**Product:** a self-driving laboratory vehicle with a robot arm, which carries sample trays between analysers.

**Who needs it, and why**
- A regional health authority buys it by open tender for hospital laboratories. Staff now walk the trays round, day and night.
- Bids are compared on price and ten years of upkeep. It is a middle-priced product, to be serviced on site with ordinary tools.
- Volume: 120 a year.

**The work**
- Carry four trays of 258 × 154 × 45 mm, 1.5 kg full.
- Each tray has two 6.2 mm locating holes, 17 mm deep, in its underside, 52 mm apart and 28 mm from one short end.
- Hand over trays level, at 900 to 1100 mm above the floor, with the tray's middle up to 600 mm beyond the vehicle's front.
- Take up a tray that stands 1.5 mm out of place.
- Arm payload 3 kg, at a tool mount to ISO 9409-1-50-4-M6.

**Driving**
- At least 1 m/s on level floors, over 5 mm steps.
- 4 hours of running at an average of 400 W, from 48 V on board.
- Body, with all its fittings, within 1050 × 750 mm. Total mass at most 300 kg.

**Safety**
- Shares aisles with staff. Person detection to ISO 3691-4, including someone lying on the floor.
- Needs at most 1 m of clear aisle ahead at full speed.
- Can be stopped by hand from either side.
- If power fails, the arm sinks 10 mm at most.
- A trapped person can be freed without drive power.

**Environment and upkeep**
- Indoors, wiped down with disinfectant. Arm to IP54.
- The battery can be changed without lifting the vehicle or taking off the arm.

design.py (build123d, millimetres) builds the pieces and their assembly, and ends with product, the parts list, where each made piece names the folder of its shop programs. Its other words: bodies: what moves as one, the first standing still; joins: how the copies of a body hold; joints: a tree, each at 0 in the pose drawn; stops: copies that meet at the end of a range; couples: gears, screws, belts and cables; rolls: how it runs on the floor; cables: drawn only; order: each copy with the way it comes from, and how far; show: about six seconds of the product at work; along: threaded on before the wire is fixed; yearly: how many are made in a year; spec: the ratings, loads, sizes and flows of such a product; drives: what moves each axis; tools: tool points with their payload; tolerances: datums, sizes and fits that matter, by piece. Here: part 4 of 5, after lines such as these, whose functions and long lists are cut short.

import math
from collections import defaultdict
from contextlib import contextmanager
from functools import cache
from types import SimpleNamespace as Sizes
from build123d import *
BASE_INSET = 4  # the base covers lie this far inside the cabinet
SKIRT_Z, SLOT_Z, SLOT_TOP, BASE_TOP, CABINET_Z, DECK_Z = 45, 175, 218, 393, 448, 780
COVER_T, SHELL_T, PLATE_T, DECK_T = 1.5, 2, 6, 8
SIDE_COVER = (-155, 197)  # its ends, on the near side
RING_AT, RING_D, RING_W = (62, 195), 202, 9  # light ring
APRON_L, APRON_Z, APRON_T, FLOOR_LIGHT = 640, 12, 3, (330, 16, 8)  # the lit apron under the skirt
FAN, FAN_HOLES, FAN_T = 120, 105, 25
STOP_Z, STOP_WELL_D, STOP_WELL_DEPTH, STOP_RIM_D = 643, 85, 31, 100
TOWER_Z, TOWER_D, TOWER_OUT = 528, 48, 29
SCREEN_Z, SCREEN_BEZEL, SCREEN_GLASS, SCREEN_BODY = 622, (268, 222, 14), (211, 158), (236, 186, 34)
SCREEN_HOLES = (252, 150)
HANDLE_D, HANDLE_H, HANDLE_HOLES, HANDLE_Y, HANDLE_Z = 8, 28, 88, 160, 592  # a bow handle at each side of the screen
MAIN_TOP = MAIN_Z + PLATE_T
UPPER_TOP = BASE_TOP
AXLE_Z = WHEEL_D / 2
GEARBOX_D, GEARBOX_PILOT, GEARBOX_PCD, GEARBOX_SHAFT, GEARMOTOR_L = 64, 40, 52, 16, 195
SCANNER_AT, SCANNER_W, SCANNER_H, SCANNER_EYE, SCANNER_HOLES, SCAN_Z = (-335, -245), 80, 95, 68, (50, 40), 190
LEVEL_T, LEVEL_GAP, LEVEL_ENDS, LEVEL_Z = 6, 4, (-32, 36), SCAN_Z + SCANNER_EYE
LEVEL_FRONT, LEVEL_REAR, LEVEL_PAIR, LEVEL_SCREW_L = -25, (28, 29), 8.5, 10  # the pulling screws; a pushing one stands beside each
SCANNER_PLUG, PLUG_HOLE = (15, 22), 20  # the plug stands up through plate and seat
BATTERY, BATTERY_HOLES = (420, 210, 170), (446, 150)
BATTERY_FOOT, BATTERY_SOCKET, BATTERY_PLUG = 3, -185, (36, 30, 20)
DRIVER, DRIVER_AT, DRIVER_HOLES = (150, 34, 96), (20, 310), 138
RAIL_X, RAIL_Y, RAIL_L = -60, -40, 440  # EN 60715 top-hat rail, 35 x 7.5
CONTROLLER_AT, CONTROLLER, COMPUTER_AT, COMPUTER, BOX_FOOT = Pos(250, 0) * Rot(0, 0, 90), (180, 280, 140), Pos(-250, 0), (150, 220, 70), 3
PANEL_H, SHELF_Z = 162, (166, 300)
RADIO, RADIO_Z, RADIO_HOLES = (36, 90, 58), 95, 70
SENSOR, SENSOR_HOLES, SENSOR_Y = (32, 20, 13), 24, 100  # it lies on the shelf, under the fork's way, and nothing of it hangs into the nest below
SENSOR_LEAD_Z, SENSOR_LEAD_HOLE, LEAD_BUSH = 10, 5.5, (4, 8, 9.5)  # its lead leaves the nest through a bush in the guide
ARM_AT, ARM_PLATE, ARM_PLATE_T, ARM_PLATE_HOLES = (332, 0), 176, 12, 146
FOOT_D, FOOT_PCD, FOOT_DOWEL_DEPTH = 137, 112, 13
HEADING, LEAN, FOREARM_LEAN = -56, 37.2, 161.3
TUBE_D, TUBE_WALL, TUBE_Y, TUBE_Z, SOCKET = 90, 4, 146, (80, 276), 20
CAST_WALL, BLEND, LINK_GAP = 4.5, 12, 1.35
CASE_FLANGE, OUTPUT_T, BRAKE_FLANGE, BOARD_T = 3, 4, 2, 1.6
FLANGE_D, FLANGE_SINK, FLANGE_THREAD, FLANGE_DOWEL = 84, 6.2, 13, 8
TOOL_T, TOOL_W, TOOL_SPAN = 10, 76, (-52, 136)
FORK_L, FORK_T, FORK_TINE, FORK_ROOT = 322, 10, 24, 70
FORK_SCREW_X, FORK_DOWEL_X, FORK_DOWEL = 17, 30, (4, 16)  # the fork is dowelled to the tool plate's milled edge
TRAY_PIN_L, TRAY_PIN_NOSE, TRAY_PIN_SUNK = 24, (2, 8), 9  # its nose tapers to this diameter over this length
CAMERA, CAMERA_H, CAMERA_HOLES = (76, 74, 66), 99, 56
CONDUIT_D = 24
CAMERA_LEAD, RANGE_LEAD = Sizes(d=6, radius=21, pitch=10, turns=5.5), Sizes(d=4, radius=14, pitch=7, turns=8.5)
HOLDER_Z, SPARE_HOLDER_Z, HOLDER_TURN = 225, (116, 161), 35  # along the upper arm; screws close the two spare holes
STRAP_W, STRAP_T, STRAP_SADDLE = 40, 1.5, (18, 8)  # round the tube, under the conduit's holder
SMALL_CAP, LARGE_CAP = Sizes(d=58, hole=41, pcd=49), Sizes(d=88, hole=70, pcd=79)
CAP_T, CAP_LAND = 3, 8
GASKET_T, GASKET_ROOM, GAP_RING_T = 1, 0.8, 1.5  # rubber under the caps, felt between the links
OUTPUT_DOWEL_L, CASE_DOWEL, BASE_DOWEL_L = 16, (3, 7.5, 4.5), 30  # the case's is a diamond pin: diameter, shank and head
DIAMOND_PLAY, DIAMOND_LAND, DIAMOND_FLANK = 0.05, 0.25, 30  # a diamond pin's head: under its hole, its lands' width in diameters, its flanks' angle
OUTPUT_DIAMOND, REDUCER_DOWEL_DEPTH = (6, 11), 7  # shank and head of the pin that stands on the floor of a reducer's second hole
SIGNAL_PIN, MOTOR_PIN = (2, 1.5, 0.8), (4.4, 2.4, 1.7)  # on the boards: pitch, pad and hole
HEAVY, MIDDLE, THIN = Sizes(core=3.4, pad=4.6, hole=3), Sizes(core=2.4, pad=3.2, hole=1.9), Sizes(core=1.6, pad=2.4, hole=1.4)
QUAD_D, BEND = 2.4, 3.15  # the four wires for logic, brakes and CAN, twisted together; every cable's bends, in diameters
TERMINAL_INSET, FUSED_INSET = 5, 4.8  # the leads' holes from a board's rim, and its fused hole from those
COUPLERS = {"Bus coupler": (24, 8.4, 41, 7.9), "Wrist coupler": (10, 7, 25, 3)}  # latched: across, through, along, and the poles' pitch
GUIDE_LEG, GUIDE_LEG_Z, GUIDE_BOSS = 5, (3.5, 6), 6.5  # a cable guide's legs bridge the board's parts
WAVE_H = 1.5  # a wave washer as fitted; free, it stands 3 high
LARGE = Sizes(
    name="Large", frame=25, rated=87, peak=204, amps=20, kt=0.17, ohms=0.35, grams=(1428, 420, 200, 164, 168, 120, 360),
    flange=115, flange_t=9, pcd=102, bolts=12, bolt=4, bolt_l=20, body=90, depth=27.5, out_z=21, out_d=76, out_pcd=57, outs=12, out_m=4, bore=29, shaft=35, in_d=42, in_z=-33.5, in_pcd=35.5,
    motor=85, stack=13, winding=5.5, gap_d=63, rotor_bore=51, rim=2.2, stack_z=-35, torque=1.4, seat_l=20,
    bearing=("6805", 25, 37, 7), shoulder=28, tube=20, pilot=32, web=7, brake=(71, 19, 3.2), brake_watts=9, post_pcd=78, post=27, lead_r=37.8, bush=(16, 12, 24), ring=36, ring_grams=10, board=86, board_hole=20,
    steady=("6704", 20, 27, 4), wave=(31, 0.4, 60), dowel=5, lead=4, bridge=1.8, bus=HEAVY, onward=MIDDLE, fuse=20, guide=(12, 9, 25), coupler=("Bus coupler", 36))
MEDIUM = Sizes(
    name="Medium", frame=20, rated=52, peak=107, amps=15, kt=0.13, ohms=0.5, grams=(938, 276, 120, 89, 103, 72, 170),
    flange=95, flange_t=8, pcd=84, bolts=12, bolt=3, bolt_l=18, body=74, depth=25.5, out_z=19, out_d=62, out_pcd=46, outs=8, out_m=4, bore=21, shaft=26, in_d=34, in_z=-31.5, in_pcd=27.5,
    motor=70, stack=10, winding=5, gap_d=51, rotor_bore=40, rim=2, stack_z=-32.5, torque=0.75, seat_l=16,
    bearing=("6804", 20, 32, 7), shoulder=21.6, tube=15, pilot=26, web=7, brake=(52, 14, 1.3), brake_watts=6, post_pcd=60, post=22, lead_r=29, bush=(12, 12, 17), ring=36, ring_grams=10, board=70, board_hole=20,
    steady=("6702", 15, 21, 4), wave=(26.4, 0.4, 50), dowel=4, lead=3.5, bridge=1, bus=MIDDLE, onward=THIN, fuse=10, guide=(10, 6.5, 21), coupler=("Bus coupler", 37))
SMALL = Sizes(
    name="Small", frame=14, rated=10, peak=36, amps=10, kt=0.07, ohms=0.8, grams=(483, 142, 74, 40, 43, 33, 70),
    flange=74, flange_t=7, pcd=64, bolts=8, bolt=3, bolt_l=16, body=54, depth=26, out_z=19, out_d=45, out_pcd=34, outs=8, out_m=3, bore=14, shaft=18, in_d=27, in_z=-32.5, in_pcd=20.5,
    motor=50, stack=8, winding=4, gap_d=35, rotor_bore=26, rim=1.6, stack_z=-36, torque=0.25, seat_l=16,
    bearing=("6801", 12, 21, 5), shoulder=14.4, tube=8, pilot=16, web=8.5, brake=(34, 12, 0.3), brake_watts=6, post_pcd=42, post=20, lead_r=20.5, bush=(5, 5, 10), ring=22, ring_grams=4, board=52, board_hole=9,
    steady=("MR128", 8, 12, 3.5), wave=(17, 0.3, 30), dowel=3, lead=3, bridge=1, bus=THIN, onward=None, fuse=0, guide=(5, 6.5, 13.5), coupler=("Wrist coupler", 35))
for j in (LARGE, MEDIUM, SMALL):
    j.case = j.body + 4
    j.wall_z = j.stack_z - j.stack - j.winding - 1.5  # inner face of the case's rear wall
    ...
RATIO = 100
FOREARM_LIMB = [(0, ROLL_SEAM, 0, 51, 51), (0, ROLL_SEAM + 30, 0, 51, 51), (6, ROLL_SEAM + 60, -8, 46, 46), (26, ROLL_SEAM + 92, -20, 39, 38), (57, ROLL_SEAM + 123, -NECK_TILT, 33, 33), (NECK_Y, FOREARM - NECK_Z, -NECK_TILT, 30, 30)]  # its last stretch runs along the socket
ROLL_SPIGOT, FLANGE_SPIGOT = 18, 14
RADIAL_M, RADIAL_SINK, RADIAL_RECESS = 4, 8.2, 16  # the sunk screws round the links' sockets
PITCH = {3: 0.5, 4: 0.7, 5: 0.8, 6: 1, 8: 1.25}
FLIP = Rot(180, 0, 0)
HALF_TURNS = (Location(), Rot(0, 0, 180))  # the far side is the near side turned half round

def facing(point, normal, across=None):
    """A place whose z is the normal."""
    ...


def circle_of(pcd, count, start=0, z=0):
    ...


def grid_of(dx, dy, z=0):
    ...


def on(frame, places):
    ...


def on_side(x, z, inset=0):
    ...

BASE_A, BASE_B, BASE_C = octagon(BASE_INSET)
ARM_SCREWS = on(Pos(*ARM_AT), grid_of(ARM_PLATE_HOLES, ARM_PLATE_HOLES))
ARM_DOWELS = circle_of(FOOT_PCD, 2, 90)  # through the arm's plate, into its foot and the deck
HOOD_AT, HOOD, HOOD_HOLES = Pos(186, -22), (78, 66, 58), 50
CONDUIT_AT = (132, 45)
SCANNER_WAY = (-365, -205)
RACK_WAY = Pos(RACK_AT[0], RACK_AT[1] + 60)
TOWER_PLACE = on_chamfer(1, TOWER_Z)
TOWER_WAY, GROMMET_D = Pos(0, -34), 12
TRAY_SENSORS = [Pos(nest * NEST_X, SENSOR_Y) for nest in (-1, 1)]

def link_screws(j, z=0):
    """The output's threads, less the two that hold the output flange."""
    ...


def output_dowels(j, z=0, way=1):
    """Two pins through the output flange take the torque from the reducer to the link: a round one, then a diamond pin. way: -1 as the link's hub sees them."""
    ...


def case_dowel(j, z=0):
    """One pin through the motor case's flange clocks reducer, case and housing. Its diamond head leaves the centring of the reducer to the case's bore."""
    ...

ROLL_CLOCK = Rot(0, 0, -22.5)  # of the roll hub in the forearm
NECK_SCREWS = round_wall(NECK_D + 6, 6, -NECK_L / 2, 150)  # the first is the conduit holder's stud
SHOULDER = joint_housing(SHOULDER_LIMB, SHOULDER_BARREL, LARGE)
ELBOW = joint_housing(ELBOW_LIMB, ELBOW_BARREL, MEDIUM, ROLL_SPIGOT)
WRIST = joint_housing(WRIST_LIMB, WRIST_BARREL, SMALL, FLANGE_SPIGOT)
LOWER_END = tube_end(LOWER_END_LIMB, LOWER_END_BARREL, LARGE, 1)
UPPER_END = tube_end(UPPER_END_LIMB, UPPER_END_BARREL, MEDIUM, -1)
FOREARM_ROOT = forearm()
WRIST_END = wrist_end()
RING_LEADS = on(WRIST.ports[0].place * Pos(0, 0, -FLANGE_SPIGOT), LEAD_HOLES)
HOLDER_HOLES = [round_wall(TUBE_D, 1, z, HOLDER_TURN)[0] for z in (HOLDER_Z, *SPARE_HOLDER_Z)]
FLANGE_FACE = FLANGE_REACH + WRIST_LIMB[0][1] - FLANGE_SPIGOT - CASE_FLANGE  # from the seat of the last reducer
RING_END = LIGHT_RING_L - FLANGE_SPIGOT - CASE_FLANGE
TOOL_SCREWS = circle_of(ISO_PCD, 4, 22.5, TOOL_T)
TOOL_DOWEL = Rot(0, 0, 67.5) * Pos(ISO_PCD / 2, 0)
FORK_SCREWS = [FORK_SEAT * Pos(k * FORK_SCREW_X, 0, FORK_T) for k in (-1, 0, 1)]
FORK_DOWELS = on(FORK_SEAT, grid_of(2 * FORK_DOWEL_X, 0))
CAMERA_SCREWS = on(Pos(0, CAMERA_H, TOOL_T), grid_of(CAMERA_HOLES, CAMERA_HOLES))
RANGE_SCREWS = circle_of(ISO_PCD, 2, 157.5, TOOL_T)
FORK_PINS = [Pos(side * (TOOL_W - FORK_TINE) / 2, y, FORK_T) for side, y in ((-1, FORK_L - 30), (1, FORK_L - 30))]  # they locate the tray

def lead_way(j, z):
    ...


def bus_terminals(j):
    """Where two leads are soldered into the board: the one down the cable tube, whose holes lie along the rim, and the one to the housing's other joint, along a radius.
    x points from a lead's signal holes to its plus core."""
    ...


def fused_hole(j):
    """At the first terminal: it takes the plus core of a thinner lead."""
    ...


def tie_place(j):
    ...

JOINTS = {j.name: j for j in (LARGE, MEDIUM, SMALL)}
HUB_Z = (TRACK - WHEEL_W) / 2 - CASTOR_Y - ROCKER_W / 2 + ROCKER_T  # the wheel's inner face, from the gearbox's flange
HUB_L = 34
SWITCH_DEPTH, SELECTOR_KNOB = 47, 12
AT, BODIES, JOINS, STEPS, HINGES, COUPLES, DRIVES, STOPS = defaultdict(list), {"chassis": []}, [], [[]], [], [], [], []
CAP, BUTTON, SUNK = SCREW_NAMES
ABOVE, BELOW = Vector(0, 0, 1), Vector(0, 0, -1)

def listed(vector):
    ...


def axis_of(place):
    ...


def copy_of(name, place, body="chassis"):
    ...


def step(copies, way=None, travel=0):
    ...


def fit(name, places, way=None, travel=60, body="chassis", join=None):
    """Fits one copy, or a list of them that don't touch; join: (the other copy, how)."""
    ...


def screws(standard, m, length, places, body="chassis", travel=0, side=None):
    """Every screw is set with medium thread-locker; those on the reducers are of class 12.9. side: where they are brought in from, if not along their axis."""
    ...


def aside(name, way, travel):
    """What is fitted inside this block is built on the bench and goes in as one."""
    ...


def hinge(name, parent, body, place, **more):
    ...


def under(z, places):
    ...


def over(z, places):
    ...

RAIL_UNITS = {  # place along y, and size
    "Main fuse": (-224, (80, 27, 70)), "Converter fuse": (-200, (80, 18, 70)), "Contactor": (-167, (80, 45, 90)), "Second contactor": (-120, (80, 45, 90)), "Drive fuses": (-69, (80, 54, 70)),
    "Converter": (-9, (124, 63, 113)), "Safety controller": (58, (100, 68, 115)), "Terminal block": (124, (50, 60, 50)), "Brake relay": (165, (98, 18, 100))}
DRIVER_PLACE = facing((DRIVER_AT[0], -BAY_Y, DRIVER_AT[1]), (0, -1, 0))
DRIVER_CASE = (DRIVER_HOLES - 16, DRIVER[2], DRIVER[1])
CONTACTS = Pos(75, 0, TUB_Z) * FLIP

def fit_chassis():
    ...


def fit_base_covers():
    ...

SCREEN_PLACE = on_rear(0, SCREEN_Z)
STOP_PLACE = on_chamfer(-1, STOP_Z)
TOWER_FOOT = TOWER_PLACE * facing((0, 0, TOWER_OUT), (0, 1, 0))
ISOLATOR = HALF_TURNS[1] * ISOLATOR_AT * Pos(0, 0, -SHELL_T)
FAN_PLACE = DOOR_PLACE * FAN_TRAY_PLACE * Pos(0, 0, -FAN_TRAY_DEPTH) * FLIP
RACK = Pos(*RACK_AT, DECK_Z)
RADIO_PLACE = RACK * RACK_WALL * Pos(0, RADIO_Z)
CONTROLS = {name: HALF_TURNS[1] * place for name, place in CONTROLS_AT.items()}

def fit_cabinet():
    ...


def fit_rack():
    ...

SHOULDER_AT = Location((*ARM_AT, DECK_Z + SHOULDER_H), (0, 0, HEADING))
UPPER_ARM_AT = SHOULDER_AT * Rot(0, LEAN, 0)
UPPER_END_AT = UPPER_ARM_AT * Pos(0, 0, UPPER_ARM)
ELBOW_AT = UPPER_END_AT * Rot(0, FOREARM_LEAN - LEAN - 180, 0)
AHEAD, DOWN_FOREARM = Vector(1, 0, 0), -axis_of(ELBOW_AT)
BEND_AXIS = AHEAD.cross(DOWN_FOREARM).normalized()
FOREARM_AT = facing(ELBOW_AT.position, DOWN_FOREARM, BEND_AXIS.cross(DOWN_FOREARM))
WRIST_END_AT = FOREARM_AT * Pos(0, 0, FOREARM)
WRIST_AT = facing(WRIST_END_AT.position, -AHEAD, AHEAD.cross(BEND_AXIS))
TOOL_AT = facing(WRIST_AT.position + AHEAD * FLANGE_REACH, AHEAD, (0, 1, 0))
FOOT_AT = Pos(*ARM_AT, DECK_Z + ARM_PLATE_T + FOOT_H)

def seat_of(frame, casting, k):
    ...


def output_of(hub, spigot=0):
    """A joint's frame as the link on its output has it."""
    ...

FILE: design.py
AXES = {  # size, cores in the cable tube, frame of the case and its body, frame of the output and its body
    "J1": Sizes(j=LARGE, lead=HEAVY, case=seat_of(SHOULDER_AT, SHOULDER, 0), body="shoulder", out=output_of(FOOT_AT), out_body="chassis"),
    "J2": Sizes(j=LARGE, lead=MIDDLE, case=seat_of(SHOULDER_AT, SHOULDER, 1), body="shoulder", out=output_of(UPPER_ARM_AT * LOWER_END.ports[0].place), out_body="upper arm"),
    "J3": Sizes(j=MEDIUM, lead=MIDDLE, case=seat_of(ELBOW_AT, ELBOW, 1), body="elbow", out=output_of(UPPER_END_AT * UPPER_END.ports[0].place), out_body="upper arm"),
    "J4": Sizes(j=MEDIUM, lead=THIN, case=seat_of(ELBOW_AT, ELBOW, 0), body="elbow", out=output_of(FOREARM_AT * FOREARM_ROOT.ports[0].place, ROLL_SPIGOT) * ROLL_CLOCK, out_body="forearm"),
    "J5": Sizes(j=SMALL, lead=THIN, case=seat_of(WRIST_AT, WRIST, 1), body="wrist", out=output_of(WRIST_END_AT * WRIST_END.ports[0].place), out_body="forearm"),
    "J6": Sizes(j=SMALL, lead=None, case=seat_of(WRIST_AT, WRIST, 0), body="wrist", out=TOOL_AT * Pos(0, 0, -FLANGE_FACE), out_body="tool")}


def board_of(axis):
    return axis.case * Pos(0, 0, axis.j.board_z) * FLIP


def reader_place(j):
    return Pos(-j.ring / 2 - 3.5, 0) * FLIP


MOTOR_PADS = {86: Rot(0, 0, -60) * Pos(28, 0), 70: Rot(0, 0, -60) * Pos(26, 0), 52: Rot(0, 0, -60) * Pos(17.5, 0)}  # by the board's diameter
BRAKE_PADS = {86: Rot(0, 0, -104) * Pos(27, 0), 70: Rot(0, 0, -100) * Pos(23, 0), 52: Rot(0, 0, -106) * Pos(14.8, 0)}


def fit_bearing(name, place, way, inner_body, outer_body):
    rings = [copy_of(f"{name} inner ring", place, inner_body), copy_of(f"{name} outer ring", place, outer_body)]
    step(rings, way, 40)
    return rings


def fit_joint(name):
    """Builds a joint's cartridge on the bench and screws it into its housing. Each encoder ring is set flush with the end of its shaft or tube."""
    axis = AXES[name]
    j, at, body, rotor, size = axis.j, axis.case, axis.body, f"{name} rotor", axis.j.name
    front, rear, stack = axis_of(at), -axis_of(at), at * Pos(0, 0, j.stack_z)
    with aside(f"{name} cartridge", front, 130):
        axis.reducer = [copy_of(f"{size} reducer", at, body), copy_of(f"{size} reducer output", axis.out, axis.out_body), copy_of(f"{size} reducer input", at, rotor)]
        step(axis.reducer)
        fit(f"{size} diamond pin", axis.out * output_dowels(j, j.out_z - REDUCER_DOWEL_DEPTH)[1], front, 20, axis.out_body, (axis.reducer[1], "press"))  # its lands look along the bolt circle
        with aside(f"{name} rotor shaft", rear, 30):
            shaft = fit(f"{size} rotor shaft", at, body=rotor)
            magnets = fit(f"{size} motor rotor", stack, rear, 70, rotor, (shaft, "glue"))
            steady = fit_bearing(f"{size} tube bearing", at * Pos(0, 0, j.steady_z), front, axis.out_body, rotor)
        screws(CAP, 3, j.seat_l, on(at, under(j.seat_z, circle_of(j.in_pcd, 6))), rotor)
        inner, _ = fit_bearing(f"{size} bearing", at * Pos(0, 0, j.rear_z + WAVE_H), rear, rotor, body)
        with aside(f"{name} motor case", rear, 100):
            case = fit(f"{size} motor case", at, body=body)
            fit("Case dowel", on(at, case_dowel(j, -CASE_DOWEL[1])), front, 20, body, (case, "press"))
            stator = copy_of(f"{size} motor stator", stack, body)
            step([stator, copy_of(f"{size} motor windings", stack, body)], front, 70)
        brake = at * Pos(0, 0, j.rear_z)
        fit(f"{size} wave washer", brake, rear, 30, body)  # between the brake's steel face and the bearing's outer ring
        step([copy_of(f"{size} brake", brake, body), copy_of(f"{size} brake disc", brake, rotor)], rear, 30)
        fit(f"{size} standoff", on(at, under(j.rear_z - BRAKE_FLANGE, circle_of(j.post_pcd, 3))), rear, 30, body)
        fit(f"{size} motor encoder ring", at * Pos(0, 0, j.ring_z), rear, 30, rotor, (shaft, "glue"))
        with aside(f"{name} output flange", front, 30):
            flange_ = fit(f"{size} output flange", axis.out, body=axis.out_body)
            fit(f"{size} output dowel", axis.out * output_dowels(j, j.out_z + (OUTPUT_T - OUTPUT_DOWEL_L) / 2)[0], front, 20, axis.out_body, (flange_, "press"))
        screws(SUNK, j.out_m, 8, on(axis.out, circle_of(j.out_pcd, 2, 0, j.link_z)), axis.out_body)
        with aside(f"{name} cable tube", front, 130):
            tube = fit(f"{size} cable tube", axis.out, body=axis.out_body)
            fit(f"{size} cable liner", axis.out * Pos(0, 0, j.link_z + 6), front, 20, axis.out_body, (tube, "glue"))
        JOINS.extend([[inner, shaft, "press"], [stator, case, "glue"], [tube, flange_, "glue"], [steady[0], tube, "glue"], [steady[1], shaft, "glue"]])  # glue: retaining compound
        fit(f"{size} output encoder ring", axis.out * Pos(0, 0, j.ring_z - 4), rear, 20, axis.out_body, (tube, "glue"))
        if axis.lead:
            fit(f"{size} cable liner", axis.out * Pos(0, 0, j.ring_z - 4) * FLIP, rear, 20, axis.out_body, (tube, "glue"))
        with aside(f"{name} driver", rear, 30):
            board = fit(f"{size} driver board", board_of(axis), body=body)
            fit("Encoder reader", board_of(axis) * reader_place(j), front, 20, body, (board, "solder"))
        face = board_of(axis) * Pos(0, 0, BOARD_T)
        if axis.lead:
            guide = fit(f"{size} cable guide", face, rear, 20, body)
            screws(BUTTON, 3, 12, on(face, circle_of(j.post_pcd, 3, 0, GUIDE_LEG_Z[1])), body)
            tie = copy_of("Heavy cable tie" if axis.lead is HEAVY else "Cable tie", face * tie_place(j), body)
            STEPS[-1].append({"put": [tie], "in_place": "tied"})
            JOINS.append([tie, guide, "tie"])
        else:
            screws(BUTTON, 3, 6, on(face, circle_of(j.post_pcd, 3)), body)
    screws(CAP, j.bolt, j.bolt_l, on(at, circle_of(j.pcd, j.bolts, 0, j.flange_t)), body)
    axis.motor = [stator, magnets]


def screw_link(name):
    axis = AXES[name]
    screws(CAP, axis.j.out_m, 16, on(axis.out, link_screws(axis.j, axis.j.link_z + axis.j.web)), axis.out_body)


def fit_cap(size, place, body):
    name = "Small" if size is SMALL_CAP else "Large"
    fit(f"{name} gasket", place, axis_of(place), 20, body)
    fit(f"{name} cap", place, axis_of(place), 20, body)
    screws(SUNK, 3, 8, on(place, circle_of(size.pcd, 3, 90, GASKET_ROOM + CAP_T)), body)


def fit_gap_ring(name, housing, spigot=0):
    axis = AXES[name]
    fit(f"{axis.j.name} gap ring", axis.case * Pos(0, 0, -CASE_FLANGE - spigot), axis_of(axis.case), 60, axis.body, (housing, "glue"))


def housing_coupler(frame, j):
    """It hangs upright behind the side cartridge's board, under the cap's hole; its socket is on the deep cartridge's lead."""
    name, behind_axis = j.coupler
    top = bus_terminals(j)[1].position.Y - j.spread - BEND * max(j.bus.core, QUAD_D) - 1
    return frame * Pos(0, -behind_axis, top - COUPLERS[name][2]) * HALF_TURNS[1]


def close_housing(frame, casting, side):
    """The deep cartridge is in; this one's plug is pushed home through the cap's hole."""
    axis = AXES[side]
    fit(axis.j.coupler[0], housing_coupler(frame, axis.j), axis_of(axis.case), 140, axis.body)
    fit_joint(side)
    fit_cap(SMALL_CAP, frame * casting.ports[2].place, axis.body)


def fit_coupler(name, joint, way, body):
    """It is latched outside, pushed in through the cap's hole and tucked into the link."""
    place = COUPLER_AT[joint]
    STEPS[-1].append({"put": [copy_of(name, place, body)], "path": [listed(axis_of(place) * -(16 + COUPLERS[name][2] / 2)), listed(way * 80)]})


NECK_AT = FOREARM_AT * FOREARM_ROOT.ports[1].place
NECK_HOLDER = NECK_AT * NECK_SCREWS[0]
TUBE_AT = UPPER_ARM_AT * Pos(0, TUBE_Y)
UPPER_HOLDER = TUBE_AT * HOLDER_HOLES[0] * Pos(0, 0, STRAP_SADDLE[1])
RING_COUPLER = WRIST_AT * Pos(0, -SMALL.coupler[1], -76)  # the light ring's, beside the last motor
COUPLER_AT = {  # where a cartridge's own lead meets the link's: under a cap, or in the forearm's mouth
    "J2": UPPER_ARM_AT * Pos(0, TUBE_Y, 16), "J3": UPPER_END_AT * Pos(0, 122, -16) * FLIP, "J4": FOREARM_AT * Pos(0, 0, 168), "J5": WRIST_END_AT * Pos(0, 110, -16) * FLIP}


def fit_arm():
    with aside("arm base", ABOVE, 60):
        shoulder = fit("Shoulder housing", SHOULDER_AT, body="shoulder")
        fit_joint("J1")
        fit_gap_ring("J1", shoulder)
        fit("Arm foot", FOOT_AT, BELOW)
        screw_link("J1")
        base = Pos(*ARM_AT, DECK_Z)
        with aside("arm plate", BELOW, 30):
            plate = fit("Arm plate", base)
            fit("Base dowel", on(base * Pos(0, 0, 1 - DECK_T), ARM_DOWELS), ABOVE, 40, join=(plate, "press"))
        screws(SUNK, 8, 25, on(base * FLIP, circle_of(FOOT_PCD, 4, 45)))
    screws(BUTTON, 8, 35, over(DECK_Z + ARM_PLATE_T, ARM_SCREWS), travel=300)
    close_housing(SHOULDER_AT, SHOULDER, "J2")
    fit_gap_ring("J2", shoulder)
    across = axis_of(AXES["J2"].case)
    with aside("upper arm", across, 80):
        fit("Upper arm tube", TUBE_AT, body="upper arm")
        fit("Conduit strap", TUBE_AT * Pos(0, 0, HOLDER_Z) * Rot(0, 0, HOLDER_TURN), axis_of(TUBE_AT), 100, "upper arm")
        for name, casting, frame in (("Upper arm lower end", LOWER_END, UPPER_ARM_AT), ("Upper arm top end", UPPER_END, UPPER_END_AT)):
            fit(name, frame, -axis_of(frame * casting.ports[2].place), 50, "upper arm", ("Upper arm tube-1", "glue"))
            screws(BUTTON, RADIAL_M, 10, on(frame, casting.radial[0][0]), "upper arm")
        fit("Conduit holder", UPPER_HOLDER, axis_of(UPPER_HOLDER), 30, "upper arm")
        screws(CAP, 4, 6, on(TUBE_AT, HOLDER_HOLES[1:]), "upper arm")
    screw_link("J2")
    fit_coupler("Bus coupler", "J2", across, "upper arm")
    fit_cap(LARGE_CAP, UPPER_ARM_AT * LOWER_END.ports[1].place, "upper arm")
    with aside("elbow", -across, 80):
        elbow = fit("Elbow housing", ELBOW_AT, body="elbow")
        fit_joint("J4")
        close_housing(ELBOW_AT, ELBOW, "J3")
        fit_gap_ring("J3", elbow)
        fit_gap_ring("J4", elbow, ROLL_SPIGOT)
        hub = fit("Roll hub", AXES["J4"].out * Pos(0, 0, MEDIUM.link_z), DOWN_FOREARM, 30, "forearm")
        screw_link("J4")
    screw_link("J3")
    fit_coupler("Bus coupler", "J3", across, "upper arm")
    fit_cap(LARGE_CAP, UPPER_END_AT * UPPER_END.ports[1].place, "upper arm")
    fit("Wrist coupler", COUPLER_AT["J4"], DOWN_FOREARM, 30, "forearm")
    root = fit("Forearm", FOREARM_AT, DOWN_FOREARM, 90, "forearm", (hub, "glue"))  # a weak retaining compound takes up the play; it lets go when warmed
    screws(BUTTON, RADIAL_M, 16, on(FOREARM_AT, FOREARM_ROOT.radial[0][0]), "forearm", 45)
    fit("Forearm end", WRIST_END_AT, axis_of(NECK_AT), 40, "forearm", (root, "glue"))
    screws(BUTTON, RADIAL_M, 10, on(NECK_AT, NECK_SCREWS[1:]), "forearm")
    fit("Conduit holder", NECK_HOLDER, axis_of(NECK_HOLDER), 30, "forearm")
    with aside("wrist", -BEND_AXIS, 70):
        housing = fit("Wrist housing", WRIST_AT, body="wrist")
        seat = WRIST_AT * WRIST.ports[0].place * Pos(0, 0, -FLANGE_SPIGOT)
        with aside("light ring", AHEAD, 60):
            ring = fit("Light ring", seat, body="wrist")
            fit("Wrist LED ring", seat * Pos(0, 0, 12), AHEAD, 30, "wrist", (ring, "glue"))
        JOINS.append([ring, housing, "glue"])  # its two leads are threaded first, and their contacts latched in the plug for J6's lead
        STEPS[-1].append({"put": [copy_of("Wrist coupler", RING_COUPLER, "wrist")], "path": [listed(BEND_AXIS * SMALL.coupler[1]), listed(AHEAD * 100)]})
        fit_joint("J6")
        close_housing(WRIST_AT, WRIST, "J5")
        fit_gap_ring("J5", housing)
        with aside("tool flange", AHEAD, 40):
            flange_ = fit("Tool flange", AXES["J6"].out, body="tool")
            fit("Flange gap ring", AXES["J6"].out * Pos(0, 0, RING_END + LINK_GAP - GAP_RING_T), -AHEAD, 20, "tool", (flange_, "glue"))
        screw_link("J6")
    screw_link("J5")
    fit_coupler("Wrist coupler", "J5", BEND_AXIS, "forearm")
    fit_cap(SMALL_CAP, WRIST_END_AT * WRIST_END.ports[1].place, "forearm")
    with aside("tool", AHEAD, 130):
        plate = fit("Tool plate", TOOL_AT, body="tool")
        fit("Flange dowel", TOOL_AT * TOOL_DOWEL * Pos(0, 0, 1 - FLANGE_DOWEL), -AHEAD, 20, "tool", (plate, "press"))
        fit("Camera", TOOL_AT * Pos(0, CAMERA_H), -AHEAD, 30, "tool")
        screws(SUNK, 4, 16, on(TOOL_AT, CAMERA_SCREWS), "tool")
        fit("Fork dowel", [TOOL_AT * dowel * Pos(0, 0, -FORK_DOWEL[1] / 2) for dowel in FORK_DOWELS], BELOW, 20, "tool", (plate, "press"))
        fork = fit("Tray fork", FORK_AT, BELOW, 30, "tool")
        screws(CAP, 5, 20, on(TOOL_AT, FORK_SCREWS), "tool")
        fit("Tray pin", on(FORK_AT * Pos(0, 0, -TRAY_PIN_SUNK), FORK_PINS), ABOVE, 30, "tool", (fork, "press"))
    screws(SUNK, 6, 20, on(TOOL_AT, TOOL_SCREWS), "tool")
    fit("Range sensor", TOOL_AT * Pos(0, 0, TOOL_T), AHEAD, 30, "tool")
    screws(CAP, 4, 20, on(TOOL_AT * Pos(0, 0, 12), RANGE_SCREWS), "tool")


FORK_AT = TOOL_AT * facing((0, TOOL_SPAN[0] - FORK_T, 0), (0, 1, 0), (-1, 0, 0))


def drive_arm():
    roll = math.degrees(math.atan2(axis_of(AXES["J3"].case).cross(BEND_AXIS).dot(DOWN_FOREARM), axis_of(AXES["J3"].case).dot(BEND_AXIS)))
    bend = -math.degrees(math.acos(DOWN_FOREARM.dot(AHEAD)))
    table = {"J1": (180, HEADING, ABOVE), "J2": (135, LEAN, None), "J3": (150, FOREARM_LEAN - LEAN, None), "J4": (180, roll, None), "J5": (150, bend, None), "J6": (360, 0, None)}
    for k, (name, (half, pose, way)) in enumerate(table.items()):
        axis, j = AXES[name], AXES[name].j
        parent, body = (axis.body, axis.out_body) if k % 2 else (axis.out_body, axis.body)
        line = facing(axis.case.position, way or axis_of(axis.case))
        hinge(name, parent, body, line, range=[round(-half - pose), round(half - pose)])
        hinge(f"{name} rotor", axis.body, f"{name} rotor", line)
        COUPLES.append({"follows": f"{name} rotor", "drive": name, "ratio": -RATIO if k % 2 else RATIO, "between": [axis.reducer[2], axis.reducer[1]], "unit": True})
        DRIVES.append({"joint": name, "by": axis.motor, "rated": j.rated, "peak": j.peak, "speed": 140 if j is LARGE else 180, "brake": True})


fit_chassis()
fit_base_covers()
fit_cabinet()
fit_rack()
fit_arm()
drive_arm()


# ---- Cables. Each has two cores or more, so it carries its own return; the brakes' leads and the arm's power cores are single. Plugs at the bought units are left undrawn
# Rails. Each branch is fused where its section drops.
#   48 V, 40 A, 6 mm2: battery (40 Ah, own protection) - slow main fuse - isolator - converter's fuse (8 A, then 1 mm2) and first contactor.
#     The charging contacts (30 A, 4 mm2) go to the battery's fused charging port, which is dead off the dock. The robot parks with a tenth of the charge left, for the brake release.
#   48 V behind both contactors, for the motors only: drive fuses - two wheel drivers (20 A slow, 2.5 mm2, 30 A peak each) and the arm controller (30 A, 4 mm2).
#     The arm's bus takes 25 A with all six joints at rated torque and speed. The controller plans within 30 A, which is J1 and J2 at their peak, and within 20 A beyond J2.
#     Its cores have ETFE insulation. They are 4 mm2 as far as J2; a 20 A fuse on J2's board guards the 1.5 mm2 as far as J4 (12.5 A at rated torque and speed);
#     a slow 10 A fuse on J4's board guards the 0.75 mm2 and the 12.5 A couplers of the wrist, which takes 2 A, and 12.5 A for a moment.
#   24 V, 10 A, live in every stop: converter - fused terminal block - safety controller, computer, touchscreen, fans, lights, wireless bridge, tray sensors,
#     and the logic of the wheel drivers and the arm controller, which passes it on to the tool and, through 3.15 A and 0.25 mm2, to the joints' boards.
#   24 V for the brakes only, 2.5 A: terminal block (3.15 A) - the brake relay's two contacts in series - both wheel drivers, and the arm controller, which passes it on in 0.25 mm2.
#     No coil has another source, so with the relay open every brake closes, whatever a driver's transistor or processor does.
# Consumers
#   Wheel motors with their encoders and brakes: one hybrid cable each, from its wheel driver.
#   J1 to J6: the driver board in each joint, chained on the bus (48 V, return, 24 V, brake feed and CAN) through the cable tubes. It has a cable to its motor and two leads to its brake;
#     its logic draws on 48 V or 24 V, whichever is there. Its reader sees the motor's and the output's absolute ring, and counts the output's turns without power.
#     Before a board overheats, it lets the brake close and then cuts the motor's current.
#     Both of a cartridge's leads are soldered into its board and end in couplers; the one in the tube is threaded before its contacts are latched. The last board's feeds the light ring.
#   Stop buttons, laser scanners and reset button: inputs of the safety controller. It has a cable to the coils and check contacts of each contactor and of the brake relay,
#     to each wheel driver (safe stop, safe torque off, and the wheel's speed, which picks the scanners' fields) and to the arm controller (safe stop, and "folded", without which the wheels don't drive).
#     Every stop ramps the wheels down at 1.6 m/s2: from 1.26 m/s it takes 0.8 s and 0.5 m, and with the response and the supplements the field reaches 0.9 m. The arm stands within 0.5 s.
#     After a scanner's trip the drives hold still under power, and go on when the field is clear.
#     A stop button opens the brake relay after 0.9 s and both contactors after 1 s, until it is twisted free and the reset button is pressed.
#     A data cable takes the scans on to the computer, which steers by them.
#   Brake selector and release button: while the button is held, one of its contacts feeds the brakes' rail from a 3.15 A fuse of its own. The other tells the safety controller,
#     which keeps the contactors open and has the chosen joint's driver, or both wheels', lift the brake. The shorted windings let a loaded joint sink slowly.
#   Camera and range sensor: the arm controller's tool ports (24 V and data), by way of the conduit outside the arm. The plug hood is its teach pendant's.
#     The conduit's loop on the deck has the slack for J1 and J2, its loop at the elbow that for J3 and J4. Both leads are polyurethane spiral cords with straight tails.
#     Their coils hang under the conduit's mouth: they pay out as J5 bends and J6 lays the tails round the wrist, a full turn either way, and draw the slack in again.
#   Signal towers, side rings and floor lights: outputs of the computer, on the terminal block.
CABLES = []
DARK, RED, GREY, LIGHT, YELLOW, ORANGE = (f"{colour} rubber" for colour in ("black", "red", "grey", "white", "yellow", "orange"))


def corners_of(runs):
    return [(body, p.position if isinstance(p, Location) else Vector(p)) for body, *points in runs for p in points]


def cable(d, finish, *runs):
    """A run is a body and the corners of the way on it; they are rounded to a good three diameters."""
    corners = corners_of(runs)
    through = [(*corners[0], (corners[1][1] - corners[0][1]).normalized())]
    for (_, a), (body, b), (_, c) in zip(corners, corners[1:], corners[2:]):
        into, out = (b - a).normalized(), (c - b).normalized()
        reach = BEND * d * math.tan(math.radians(into.get_angle(out)) / 2)
        through += [(body, point, way) for point, way in ((b - into * reach, into), (b + out * reach, out))]
    through.append((*corners[-1], through[-1][2]))
    kept = [q for p, q in zip(through, through[1:]) if (q[1] - p[1]).dot(p[2]) > 0.5]
    CABLES.append({"d": d, "finish": finish, "through": [[body, listed(point), listed(way)] for body, point, way in through[:1] + kept]})


def hanging(d, finish, *runs):
    """A cable that hangs free, in a fair curve through its points; through a place it runs along that place's z."""
    spots, given = corners_of(runs), [p for _, *points in runs for p in points]
    legs = [(b - a).normalized() for (_, a), (_, b) in zip(spots, spots[1:])]
    ways = [axis_of(p) if isinstance(p, Location) else (a + b).normalized() for p, a, b in zip(given, legs[:1] + legs, legs + legs[-1:])]
    CABLES.append({"d": d, "finish": finish, "through": [[body, listed(point), listed(way)] for (body, point), way in zip(spots, ways)]})


def spiral(lead, top):
    """Places along a cord's coil, eight to a turn; it starts on the x axis of top, and winds down."""
    start = facing((lead.radius, 0, 0), (0, math.tau * lead.radius, -lead.pitch))
    return [top * Pos(0, 0, -lead.pitch * angle / 360) * Rot(0, 0, angle) * start for angle in range(0, round(360 * lead.turns) + 1, 45)]


def wire(d, finish, *points):
    cable(d, finish, ("chassis", *points))


def along(frame, *points):
    return [frame * Pos(point) for point in points]


def terminal(unit, side, shift, high):
    """From a terminal of a unit on the rail up to a height; side: -1 at the rear, 1 at the front."""
    y, (deep, _, tall) = RAIL_UNITS[unit]
    x = RAIL_X + side * 0.38 * deep
    return [(x, y + shift, UPPER_TOP + 0.7 * tall), (x, y + shift, high)]


def computer_port(y, high, z=430):
    """From a height down into the computer's front."""
    front = COMPUTER_AT.position.X + COMPUTER[0] / 2
    return [(front + 26, y, high), (front + 26, y, z), (front, y, z)]


CONTROLLER_LID = UPPER_TOP + CONTROLLER[2]


def controller_port(x, y, high):
    """From a height down into the arm controller's lid."""
    return [(x, y, high), (x, y, CONTROLLER_LID)]


def cable_power():
    plug = MAIN_TOP + BATTERY[2] + BATTERY_PLUG[2] / 2
    switch = ISOLATOR * Pos(0, 0, -62)
    wire(10, RED, (BATTERY_SOCKET + BATTERY_PLUG[0] / 2, 0, plug), (50, 0, plug), (50, 0, 460), (40, -160, 520), *terminal("Main fuse", 1, 0, 520)[::-1])
    wire(10, RED, *terminal("Main fuse", -1, 0, 630), *along(switch, (0, -12, -150), (0, -12, 0)))
    wire(10, RED, *along(switch, (0, 12, 0), (0, 12, -150)), *terminal("Contactor", -1, 4, 682)[::-1])
    wire(10, RED, *terminal("Contactor", -1, -10, 560), *terminal("Converter fuse", 1, 0, 560)[::-1])
    wire(10, RED, *terminal("Contactor", 1, 4, 580), *terminal("Second contactor", -1, 4, 580)[::-1])
    wire(10, RED, *terminal("Second contactor", 1, 4, 560), *terminal("Drive fuses", -1, 0, 560)[::-1])
    wire(5, RED, *terminal("Converter fuse", -1, 0, 490), (-125, -180, 520), *terminal("Converter", -1, -15, 520)[::-1])
    wire(9, RED, *terminal("Drive fuses", 1, 0, 590), *controller_port(140, -69, 590))
    wire(5, RED, *terminal("Converter", 1, 15, 535), *terminal("Terminal block", 1, -26, 535)[::-1])
    wire(4, DARK, *terminal("Terminal block", 1, 17, 570), *controller_port(130, 75, 570))
    wire(5, YELLOW, *terminal("Safety controller", 1, 21, 585), *controller_port(130, 60, 585))
    wire(3, RED, *terminal("Terminal block", -1, 18, 490), *terminal("Brake relay", -1, -4, 490)[::-1])
    wire(4, YELLOW, *terminal("Safety controller", -1, 7, 545), (-120, 80, 545), (-120, 150, 545), *terminal("Brake relay", -1, 4, 545)[::-1])
    wire(3, RED, *terminal("Brake relay", 1, -6, 555), *controller_port(130, 90, 555))
    wire(3, RED, *terminal("Terminal block", 1, -19, 730), (80, 80, 730), *along(CONTROLS["Release button"], (0, 7, -290), (0, 7, -SWITCH_DEPTH)))
    wire(3, RED, *along(CONTROLS["Release button"], (0, -7, -SWITCH_DEPTH), (0, -7, -290)), *terminal("Brake relay", 1, -2, CONTROLS["Release button"].position.Z - 7)[::-1])
    wire(9, RED, CONTACTS, (75, 0, 75), (150, 0, 130), (150, 203, 130), (150, 203, 250), (165, 121, 295), (60, 121, plug), (BATTERY_SOCKET, 121, plug), (BATTERY_SOCKET, BATTERY_PLUG[1] / 2, plug))
    for k, (turn, name) in enumerate(zip(HALF_TURNS, ("right", "left"))):
        side, driver, level = 2 * k - 1, turn * DRIVER_PLACE, 20 * k
        top, end = DRIVER[2] / 2, -side * DRIVER_CASE[0] / 2

        def rising(x, y, high):
            """From the driver's upper face, through the top plate."""
            return [driver * Pos(x - DRIVER_AT[0], top, 17), *along(turn, (x, -157, 375), (x, y, 375), (x, y, high))]

        wire(8, RED, *terminal("Drive fuses", 1, 18 * side, 640 - level), *along(turn, (50, -201, 640 - level), (50, -201, 332)), driver * Pos(30, 22, DRIVER[1]))
        cable(8, ORANGE, ("chassis", *along(driver, (end, 30, 17), (-side * (150 + side * DRIVER_AT[0]), 30, 17)), (150, side * 189, 240), (150, side * 189, 155), (150, side * 45, 155)),
              (f"{name} rocker", (70, side * 45, AXLE_Z), (30, side * 45, AXLE_Z)))
        wire(4, GREY, *rising(62, -193, 570 + level), *computer_port(side * 75, 570 + level))
        wire(5, YELLOW, *rising(44, -213, 605), *terminal("Safety controller", -side, 13 * side, 605)[::-1])
        wire(3, DARK, *rising(72, -199, 700), *terminal("Terminal block", -side, 2, 700)[::-1])
        wire(3, RED, *rising(56, -226, 715), *terminal("Brake relay", 1, 4 + 2 * side, 715)[::-1])

def cable_fittings():
    for k, turn in enumerate(HALF_TURNS):
        side, level = 2 * k - 1, 550 + 8 * k
        wire(6, DARK, *along(turn, (*SCANNER_AT, LEVEL_Z + SCANNER_PLUG[1]), (*SCANNER_AT, 300), (*SCANNER_WAY, 350), (*SCANNER_WAY, 560), (-90, -185, 560)), *terminal("Safety controller", side, -28, 560)[::-1])
        wire(5, YELLOW, *along(turn * STOP_PLACE, (0, 0, -STOP_WELL_DEPTH - SWITCH_DEPTH), (0, 0, -115)), turn * Pos(-160, -165, STOP_Z), *terminal("Safety controller", side, 28, STOP_Z)[::-1])
        wire(3, DARK, *terminal("Safety controller", side, -20, 525), *terminal(("Contactor", "Second contactor")[k], side, 17, 525)[::-1])
        wire(4, DARK, turn * TOWER_FOOT, *along(turn * TOWER_PLACE * TOWER_WAY, (0, 0, TOWER_OUT), (0, 0, -70)), *along(turn, (100, -225, level)), *terminal("Terminal block", -side, -19, level)[::-1])
        wire(3, DARK, *along(turn * FAN_PLACE, (40, -FAN / 2, 12), (40, -FAN / 2 - 24, 12), (40, -FAN / 2 - 24, 90)), *terminal("Terminal block", -side, 25, level + 30)[::-1])
        wire(3, DARK, *along(turn * on_side(*RING_AT, BASE_INSET), (0, RING_D / 2 - 4, -COVER_T - 6), (0, RING_D / 2 - 4, -30)), *along(turn, (62, -220, 350), (62, -220, 660)), *terminal("Terminal block", -side, -12, 660)[::-1])
        light = (FLOOR_LIGHT[0] / 2 - side * sum(SIDE_COVER) / 2, side * (BASE_B - COVER_T - 4), SKIRT_Z + 16)
        wire(3, DARK, light, (200, *light[1:]), (190, side * 260, 110), (159, side * 196, 145), (159, side * 196, 230), *along(turn, (74, -212, 350), (74, -212, 670)), *terminal("Terminal block", -side, -5, 670)[::-1])
    for place, shift in zip(CONTROLS.values(), (-6, 8, 14)):
        wire(4, YELLOW, *along(place, (0, 0, -SWITCH_DEPTH), (0, 0, -340)), *terminal("Safety controller", 1, shift, place.position.Z)[::-1])
    wire(5, DARK, *terminal("Terminal block", -1, 10, 515), *computer_port(98, 515))
    wire(3, DARK, *terminal("Terminal block", 1, 9, 520), *terminal("Safety controller", 1, 1, 520)[::-1])
    wire(5, GREY, *terminal("Safety controller", -1, 0, 536), *computer_port(-40, 536))
    wire(6, DARK, SCREEN_PLACE * Pos(0, 0, SHELL_T - SCREEN_BODY[2]), *computer_port(0, SCREEN_Z))
    wire(5, GREY, *computer_port(-20, 710)[::-1], *controller_port(150, -20, 710))
    wire(5, GREY, RADIO_PLACE, RADIO_PLACE * Pos(0, 0, -60), RACK_WAY * Pos(-14, 0, DECK_Z + 60), RACK_WAY * Pos(-14, 0, DECK_Z - 60), *computer_port(16, 660))
    for level, z in enumerate(SHELF_Z):
        for side, sensor in zip((-1, 1), TRAY_SENSORS):
            drop, way = side * (5 - 3.4 * level), (4 * side, 52 + 16 * level)  # between the nests, through each shelf's grommet
            wire(3, DARK, RACK * sensor * Pos(-side * SENSOR[0] / 2, 0, z + SENSOR_LEAD_Z), *along(RACK, (drop, SENSOR_Y, z + SENSOR_LEAD_Z), (drop, SENSOR_Y, 100), (*way, 40), (*way, -80)),
                 *computer_port(36 + 5 * side + 20 * level, 640))


def spread_at(place, pitch):
    """Where the plus core, the quad and the minus core lie, in a row along a place's x."""
    return along(place, (pitch, 0), (0, 0), (-pitch, 0))


def bundled_at(place, cores):
    """The same, touching; thin cores nest on the quad, toward y."""
    if cores is THIN:
        return along(place, (cores.core / 2, 0.9), (0, -0.9), (-cores.core / 2, 0.9))
    return spread_at(place, (cores.core + QUAD_D) / 2)


def poles_of(name, place, *heights):
    return [spread_at(place * Pos(0, 0, z), COUPLERS[name][3]) for z in heights]


def bus(cores, *runs):
    """A lead of two power cores and the quad. A run is a body and the corners of the way on it, each with its three places."""
    for k, (d, finish) in enumerate(((cores.core, RED), (QUAD_D, GREY), (cores.core, DARK))):
        cable(d, finish, *((body, *(corner[k] for corner in corners)) for body, *corners in runs))


def through_joint(axis, across, *onward):
    """A cartridge's own lead: up from the board, over the guide's tongue and down the cable tube, in which it twists until it lies along across."""
    j, cores, up = axis.j, axis.lead, axis_of(board_of(axis))
    terminal_ = board_of(axis) * bus_terminals(j)[0]
    feet = spread_at(terminal_, j.spread)
    if cores is j.onward:
        feet[0] = terminal_ * fused_hole(j)
    mouth = terminal_ * Pos(0, j.board / 2 - TERMINAL_INSET)
    highs = [j.saddle + d / 2 for d in (cores.core, QUAD_D, cores.core)]
    rise = [foot * Pos(0, 0, high) for foot, high in zip(feet, highs)]
    dive = [spot * Pos(0, 0, high + 1.5 * (cores is THIN and k != 1)) for k, (spot, high) in enumerate(zip(bundled_at(mouth, cores), highs))]
    twist, length = mouth.x_axis.direction.get_signed_angle(across, up), j.link_z - j.board_z - 12
    tube = [bundled_at(mouth * Pos(0, 0, -12 - length * k / 3) * Rot(0, 0, twist * k / 3), cores) for k in range(4)]
    bus(cores, (axis.body, feet, rise, dive, *tube[:2]), (axis.out_body, *tube[2:], *onward))


def cable_arm():
    one, two, three, four, five, six = AXES.values()
    through_joint(one, Vector(1, 0, 0), bundled_at(Pos(*ARM_AT, CONTROLLER_LID), HEAVY))
    far_end = {}
    for name, coupler in (("J2", "Bus coupler"), ("J3", "Bus coupler"), ("J4", "Wrist coupler"), ("J5", "Wrist coupler")):
        place, length = COUPLER_AT[name], COUPLERS[coupler][2]
        through_joint(AXES[name], place.x_axis.direction, *poles_of(coupler, place, -16 if name != "J4" else -4, 0))
        far_end[name] = poles_of(coupler, place, length, length + 10)
    bus(MIDDLE, ("upper arm", *far_end["J2"], *(bundled_at(TUBE_AT * Pos(0, 0, z), MIDDLE) for z in (TUBE_Z[0] + SOCKET, TUBE_Z[1])), *far_end["J3"][::-1]))
    way = [*along(FOREARM_AT, *((0, y, z) for y, z, *_ in FOREARM_LIMB[4:])), WRIST_END_AT * Pos(0, 83, -72)]
    bus(THIN, ("forearm", *far_end["J4"], *(bundled_at(place, THIN) for place in way), *far_end["J5"][::-1]))
    for frame, deep, side in ((SHOULDER_AT, one, two), (ELBOW_AT, four, three), (WRIST_AT, six, five)):  # between the two boards of a housing
        j, (name, behind_axis) = deep.j, deep.j.coupler
        place, lead_in = housing_coupler(frame, j), BEND * j.bus.core / 2 + 2
        start, end = (board_of(axis) * bus_terminals(j)[1] for axis in (deep, side))
        bus(j.bus, (deep.body, spread_at(start, j.spread), spread_at(start * Pos(0, 0, lead_in), j.spread), *poles_of(name, place, -lead_in, 0)))
        bend = [spot * Pos(0, 0, (hole.position - spot.position).dot(axis_of(place))) for spot, hole in zip(poles_of(name, place, 0)[0], spread_at(end, j.spread))]
        bus(j.bus, (deep.body, *poles_of(name, place, COUPLERS[name][2]), bend, spread_at(end * Pos(0, 0, 4), j.spread), spread_at(end, j.spread)))
    for axis in AXES.values():
        j, pads = axis.j, board_of(axis) * MOTOR_PADS[axis.j.board]
        cable(j.lead, ORANGE, (axis.body, *along(axis.case * lead_way(j, 0), (0, 0, j.wall_z + 1.5), (0, 0, j.board_z + 7)), pads))
        for finish, shift in ((RED, 1), (DARK, -1)):
            cable(1.4, finish, (axis.body, *along(board_of(axis) * BRAKE_PADS[j.board], (0, shift, j.board_z - j.rear_z + j.brake[1]), (0, shift, 0))))
    length, spare = COUPLERS["Wrist coupler"][2], board_of(six) * bus_terminals(SMALL)[0]
    for lead, finish, shift in zip(RING_LEADS, (RED, DARK), (1.5, -1.5)):  # a twisted pair each: 24 V and its return, and CAN; they reach 60 out of the housing, to be plugged
        cable(1.6, finish, ("wrist", *along(WRIST_AT * lead, (0, 0, 12), (0, 0, -12)), *along(RING_COUPLER, (-shift, 0, -4), (-shift, 0, 0))))
        pads = math.copysign(SIGNAL_PIN[0] / 2, shift)
        cable(1.6, finish, ("wrist", *along(RING_COUPLER, (-shift, 0, length), (-shift, 0, length + 7)), *along(spare, (-22, shift - 1, 10), (0, pads, 10), (0, pads, 0))))


def cable_tool():
    lid, ring, side = CONTROLLER_LID, Pos(0, 0, 34) * Rot(0, -90, 0), Rot(0, -90, 0)
    wire(8, GREY, HOOD_AT * Pos(0, 0, lid), HOOD_AT * Pos(0, 0, DECK_Z))
    mouth = NECK_HOLDER * ring
    hanging(CONDUIT_D, "black plastic", ("chassis", Pos(185, CONDUIT_AT[1], lid), Pos(*CONDUIT_AT, DECK_Z - 40), Pos(*CONDUIT_AT, DECK_Z + 10), (131, 52, 903), (138, 121, 956), (194, 238, 930), (328, 301, 812)), ("shoulder", (445, 280, 805), (514, 147, 808)),
            ("upper arm", (588, 10, 961), UPPER_HOLDER * ring, (723, -100, 1231), (734, -147, 1325)), ("elbow", (672, -205, 1364), (600, -242, 1316)), ("forearm", (579, -221, 1180), mouth))
    camera_coil, range_coil = (spiral(lead, Pos(top) * Rot(0, 0, -45)) for lead, top in ((CAMERA_LEAD, (567, -126, 1005)), (RANGE_LEAD, (610, -110, 965))))
    hanging(CAMERA_LEAD.d, LIGHT, ("forearm", mouth, *camera_coil, (535, -150, 882), (554, -225, 839)), ("tool", (604, -261, 849), (645, -241, 907), (658, -216, 994), TOOL_AT * Pos(CAMERA[0] / 2, CAMERA_H, -40) * side))
    hanging(RANGE_LEAD.d, GREY, ("forearm", mouth, *range_coil, (582, -153, 885), (607, -226, 846)), ("tool", (637, -249, 795), (684, -243, 822), (702, -219, 913), TOOL_AT * Pos(32, 0, 28) * side))


cable_power()
cable_fittings()
cable_arm()
cable_tool()

# ---- What each piece is
PALE, BLACK, WHITE = "#c9ccc0 paint", "black paint", "white paint"
DC01, S235, AL, CAST = "steel DC01", "mild steel S235", "aluminium 6061-T6", "aluminium A356"
MADE = {
    "Main plate": (S235, BLACK), "Top plate": (S235, BLACK), "Bay side": (S235, BLACK), "Bay end": (S235, BLACK), "Pivot tub": (S235, BLACK), "Castor bridge": (AL, "aluminium"), "Bridge saddle": (S235, BLACK), "Castor arm": (AL, "aluminium"),
    "Right rocker": (S235, BLACK), "Left rocker": (S235, BLACK), "Pivot shaft": ("steel C45", "blackened steel"), "Scanner seat": (S235, BLACK), "Cover bracket": (S235, "zinc steel"), "Post": (AL, "aluminium"),
    "Skirt": (DC01, PALE), "Base cover": (DC01, PALE), "Side cover": (DC01, PALE), "Ring lens": ("PETG", "#2f8cff plastic"), "Ring centre": (DC01, PALE), "Light apron": ("PC", "#1420e0 plastic"), "Bumper": (S235, "#e8b810 paint"), "Bumper plug": ("PA12", "black plastic"),
    "Waist band": (DC01, BLACK), "Cabinet side": (DC01, PALE), "Rear panel": (DC01, PALE), "Front panel": (DC01, PALE), "Screen frame": (DC01, BLACK), "Door": (DC01, PALE), "Fan tray": (DC01, "zinc steel"),
    "Stop well": ("PA12", "#d9a520 paint"), "Tower bracket": (DC01, BLACK), "Tower clip": (AL, BLACK), "Deck": (S235, BLACK),
    "Rack side": (DC01, PALE), "Rack panel": (DC01, PALE), "Shelf": ("stainless steel 304", "stainless steel"), "Tray guide": ("aluminium 6063-T6", "aluminium"), "End stop": (AL, "aluminium"), "Middle stop": (AL, "aluminium"),
    "Arm plate": (AL, "aluminium"), "Arm foot": (AL, "#aab0b2 paint"), "Shoulder housing": (CAST, WHITE), "Elbow housing": (CAST, WHITE), "Wrist housing": (CAST, WHITE),
    "Upper arm lower end": (CAST, WHITE), "Upper arm top end": (CAST, WHITE), "Upper arm tube": (AL, "#83888c paint"), "Forearm": (CAST, WHITE), "Forearm end": (CAST, WHITE),
    "Small cap": (AL, "#a4a9ad paint"), "Large cap": (AL, "#a4a9ad paint"), "Roll hub": (AL, "aluminium"), "Light ring": ("PETG", "#dba6ff plastic"), "Tool flange": (AL, "aluminium"), "Tool plate": (AL, "aluminium"), "Tray fork": (AL, "aluminium"),
    "Small gasket": ("rubber EPDM", "dark grey rubber"), "Large gasket": ("rubber EPDM", "dark grey rubber"), "Flange gap ring": ("felt", "grey felt")}
for size in JOINTS:
    MADE |= {f"{size} motor case": (AL, "aluminium"), f"{size} rotor shaft": ("aluminium 7075-T6", "aluminium"), f"{size} output flange": ("aluminium 7075-T6", "aluminium"), f"{size} cable tube": (AL, "aluminium"),
             f"{size} gap ring": ("felt", "grey felt"), f"{size} driver board": ("FR4", "green plastic")}
MADE |= {"Bridge yoke": (S235, BLACK), "Bridge shaft": ("steel C45", "blackened steel"), "Battery keeper": ("steel C45", "blackened steel"), "Service cover": (DC01, PALE),
         "Right pedestal wall": (S235, BLACK), "Left pedestal wall": (S235, BLACK), "Pedestal beam": (AL, "aluminium"), "Scanner plate": (S235, "zinc steel")}
MADE |= {f"{size} cable guide": ("PA12", "white plastic") for size in JOINTS}


def threads(places, m, depth, male=False, pitch=None):
    return [{"male": male, "d": m, "pitch": pitch or PITCH[m], "from": listed(p.position), "to": listed((p * Pos(0, 0, -depth)).position)} for p in places]


def bought(what, finish, grams, material="steel", tapped=None):
    return {"bought": what, "finish": finish, "grams": grams, "material": material, **({"threads": tapped} if tapped else {})}


def diamond_pin(d, shank, head):
    return bought(f"diamond locating pin, shank {d} m6 x {shank}, head {d - DIAMOND_PLAY:g} x {head}, hardened", "bright steel", round(d ** 2 * (shank + 0.7 * head) / 162, 1))


CASTOR = "swivel castor, top plate 100 x 85, 100 x 32 polyurethane, 150 kg"
GEARMOTOR = "planetary servo gearmotor 48 V 400 W, 25 to 1, with encoder and 24 V holding brake"
STOP_BUTTON = "emergency stop button for a notched 22 mm hole, mushroom 40 mm, twist release, 2 NC"
CONTROL_KINDS = {  # what it is, and its head's colour
    "Reset button": ("lit push button for a notched 22 mm hole, 24 V, 1 NO", "blue plastic"), "Release button": ("push button for a notched 22 mm hole, 2 NO", "yellow plastic"),
    "Brake selector": ("selector switch for a notched 22 mm hole, 8 positions", "black plastic")}
TOWER = "LED signal tower 48 mm, 24 V 3 W, three colours with buzzer"
SCREEN = "10.4 inch touchscreen, 24 V 12 W"
SWITCH = "rotary isolator switch, 2 poles, 63 A 60 V DC"
BOUGHT = {
    "Castor plate": bought(CASTOR, "zinc steel", 295), "Castor fork": bought(CASTOR, "zinc steel", 304), "Castor wheel": bought(CASTOR, "grey plastic", 198, "polyurethane"),
    "Gearmotor": bought(GEARMOTOR, BLACK, 2900, tapped=threads(circle_of(GEARBOX_PCD, 4, 45), 5, 10)), "Gearmotor shaft": bought(GEARMOTOR, "steel", 150, tapped=threads([Pos(0, 0, HUB_Z + HUB_L - 0.5)], 6, 14)),
    "Drive wheel": bought("polyurethane drive wheel 200 x 50, keyed bore 16, aluminium centre, 400 kg", "#3a3a3a plastic", 1900, "polyurethane"), "Wheel key": bought("parallel key DIN 6885 B 5 x 5 x 25", "steel", 5),
    "Wheel washer": bought("large washer 6.4 x 24 x 1.6", "zinc steel", 5), "Pivot washer": bought("large washer 8.4 x 30 x 2", "zinc steel", 10), "Pivot bush": bought("sintered flanged bush 20 x 25 x 16", "bronze", 28, "sintered bronze"),
    "Rocker buffer": bought("rubber buffer 25 x 20 with stud M6", "black rubber", 20, "rubber", threads([Location()], 6, PLATE_T, True)),
    "Laser scanner": bought("safety laser scanner 80 x 80 x 95, 270 degrees, 24 V 6 W", "black plastic", 670, "aluminium", threads(on(FLIP, grid_of(*SCANNER_HOLES)), 4, 8)),
    "Battery": bought("lithium iron phosphate battery 48 V 40 Ah, with protection board, thermistor and two handles", "dark grey paint", 22000), "Charging contacts": bought("charging contact block, 2 poles, 60 V 30 A", "black plastic", 220, "PA6"),
    "Wheel driver": bought("brushless servo drive 48 V 15 A, 30 A peak, with 24 V logic supply, safe stop, safe torque off and a brake output with its own supply", BLACK, 450, "aluminium"), "Mounting rail": bought("top-hat rail EN 60715 35 x 7.5", "zinc steel", 155),
    "Converter fuse": bought("fuse holder with fuse 8 A 80 V DC", "white plastic", 70, "PA6"), "Drive fuses": bought("three-way fuse holder with slow fuses 20 A, 20 A and 30 A, 80 V DC", "white plastic", 210, "PA6"),
    "Main fuse": bought("fuse holder with slow fuse 40 A 80 V DC", "white plastic", 160, "PA6"), "Contactor": bought("DC contactor 48 V 63 A, coil 24 V 3 W", "grey plastic", 480, "PA6"),
    "Second contactor": bought("DC contactor 48 V 63 A with precharge resistor, coil 24 V 3 W", "grey plastic", 520, "PA6"), "Converter": bought("DC converter 48 V to 24 V, 240 W", "aluminium", 900, "aluminium"),
    "Safety controller": bought("modular two-channel safety controller with speed monitor and delayed outputs, 24 V 7 W", "yellow plastic", 450, "PA6"), "Terminal block": bought("fused terminal block 24 V, 18 ways", "grey plastic", 180, "PA6"),
    "Brake relay": bought("safety relay, two force-guided relays with their contacts in series, 24 V DC 6 A, coils 24 V 2 W", "yellow plastic", 140, "PA6"),
    "Arm controller": bought("robot motion controller 24 V 40 W, CAN bus, with safe stop, safe position, fused logic and brake feeds and a 48 V 30 A drive feed with braking resistor", "dark grey paint", 4200), "Computer": bought("fanless industrial computer 24 V 45 W", BLACK, 2300, "aluminium"),
    "Fan": bought("fan 120 x 25, 24 V 3 W", "black plastic", 160, "PBT"), "Filter mat": bought("filter mat 110 x 110 x 22", "white plastic", 8, "foam"),
    "Isolator": bought(SWITCH, "black plastic", 190, "PA6", threads(grid_of(36, 36), 4, 8)), "Isolator handle": bought(SWITCH, "red plastic", 15, "PA6"),
    "Touchscreen": bought(SCREEN, "black plastic", 1500, "aluminium", threads(on(FLIP, grid_of(*SCREEN_HOLES)), 4, 8)), "Touchscreen glass": bought(SCREEN, "#c8d2ff plastic", 120, "glass"),
    "Door pull": bought("snap-in recessed pull 116 x 50", "black plastic", 22, "ABS"), "Clinch nut": {"bought": "CLINCH M4"},
    "Bumper washer": bought("thick washer DIN 7349 5.3 x 15 x 2", "zinc steel", 2), "Bumper sleeve": bought("steel spacer sleeve 5.3 x 8 x 25", "zinc steel", 6),
    "Stop button": bought(STOP_BUTTON, "black plastic", 45, "PA6", threads([Location()], 22, 16, True, 1)), "Stop button head": bought(STOP_BUTTON, "#b01c10 plastic", 15, "PA6"),
    "Stop button nut": bought("panel nut M22 x 1", "black plastic", 3, "PA6", threads([Pos(0, 0, 6)], 22, 6, pitch=1)),
    "Tower foot": bought(TOWER, "#1c2a22 plastic", 70, "PC", threads(on(FLIP, grid_of(26, 0)), 4, 8)), "Tower green lens": bought(TOWER, "#38e070 plastic", 30, "PC"), "Tower amber lens": bought(TOWER, "#b4b428 plastic", 30, "PC"),
    "Tower red lens": bought(TOWER, "#4a2420 plastic", 30, "PC"), "Tower buzzer": bought(TOWER, "#2a3a32 plastic", 50, "PC"),
    "Side LED ring": bought("blue LED ring 200 mm, 24 V 4 W", "white plastic", 25, "FR4"), "Floor light": bought("blue LED strip in a channel, 330 mm, 24 V 3 W", "#2030ff plastic", 40, "PC"), "Wrist LED ring": bought("RGB LED ring 80 mm with CAN input, 24 V 1 W", "white plastic", 4, "FR4"),
    "Plug hood": bought("heavy-duty connector with hood, 24 poles, bridged, for a teach pendant", "#d6d6ae plastic", 260, "aluminium", threads(on(FLIP, grid_of(0, HOOD_HOLES)), 4, 8)),
    "Wireless bridge": bought("industrial wireless bridge 24 V 5 W", "black plastic", 250, "ABS", threads(on(FLIP, grid_of(RADIO_HOLES, 0)), 4, 8)), "Rack tag": bought("self-adhesive RFID tag 52 x 50", "black plastic", 12, "ABS"),
    "Lead bush": bought("flanged plain bush 4 x 5.5 x 8, flange 9.5, plastic", "grey plastic", 0.2, "PA6"),
    "Tray sensor": bought("flat photoelectric sensor 32 x 20 x 13 with side lead, 24 V 0.5 W", "black plastic", 14, "PBT"),
    "Bow handle": bought(f"steel bow handle {HANDLE_D} x {HANDLE_H}, M4 holes {HANDLE_HOLES} apart", "blackened steel", 46, "steel", threads(on(FLIP, grid_of(0, HANDLE_HOLES)), 4, 8)),
    "Conduit strap": bought(f"hook-and-loop strap {STRAP_W} wide with saddle, for a {TUBE_D} mm tube", "dark grey plastic", 22, "PA6"),
    "Levelling screw": {"bought": f"ISO4026 M4x{LEVEL_SCREW_L}"}, "Fork dowel": {"bought": f"ISO2338 {FORK_DOWEL[0]}x{FORK_DOWEL[1]}"},
    "Conduit holder": bought("steel conduit holder for 24 mm corrugated tube, stud M4", "blackened steel", 50, "steel", threads([Location()], 4, 12, True)),
    "Camera": bought("smart camera with ring light, 24 V 6 W", "#c4c6c8 paint", 380, "aluminium", threads(grid_of(CAMERA_HOLES, CAMERA_HOLES), 4, 8)), "Range sensor": bought("laser distance sensor 24 V 1 W", "aluminium", 130, "aluminium"),
    "Flange dowel": {"bought": "ISO2338 6x14"}, "Tray pin": bought(f"bullet-nosed locating pin 6 m6 x {TRAY_PIN_L}, hardened", "bright steel", 4),
    "Case dowel": diamond_pin(*CASE_DOWEL), "Base dowel": {"bought": f"ISO2338 6x{BASE_DOWEL_L}"},
    "Encoder reader": bought("two-track magnetic encoder reader, absolute, with a self-powered turn counter, 3.3 V", "black plastic", 1, "PA6"),
    "Bus coupler": bought("latching cable connector 60 V, 2 poles of 45 A and 4 of 5 A, three stacked housings at 7.9 pitch, keyed plug and socket", "white plastic", 15, "PA6"),
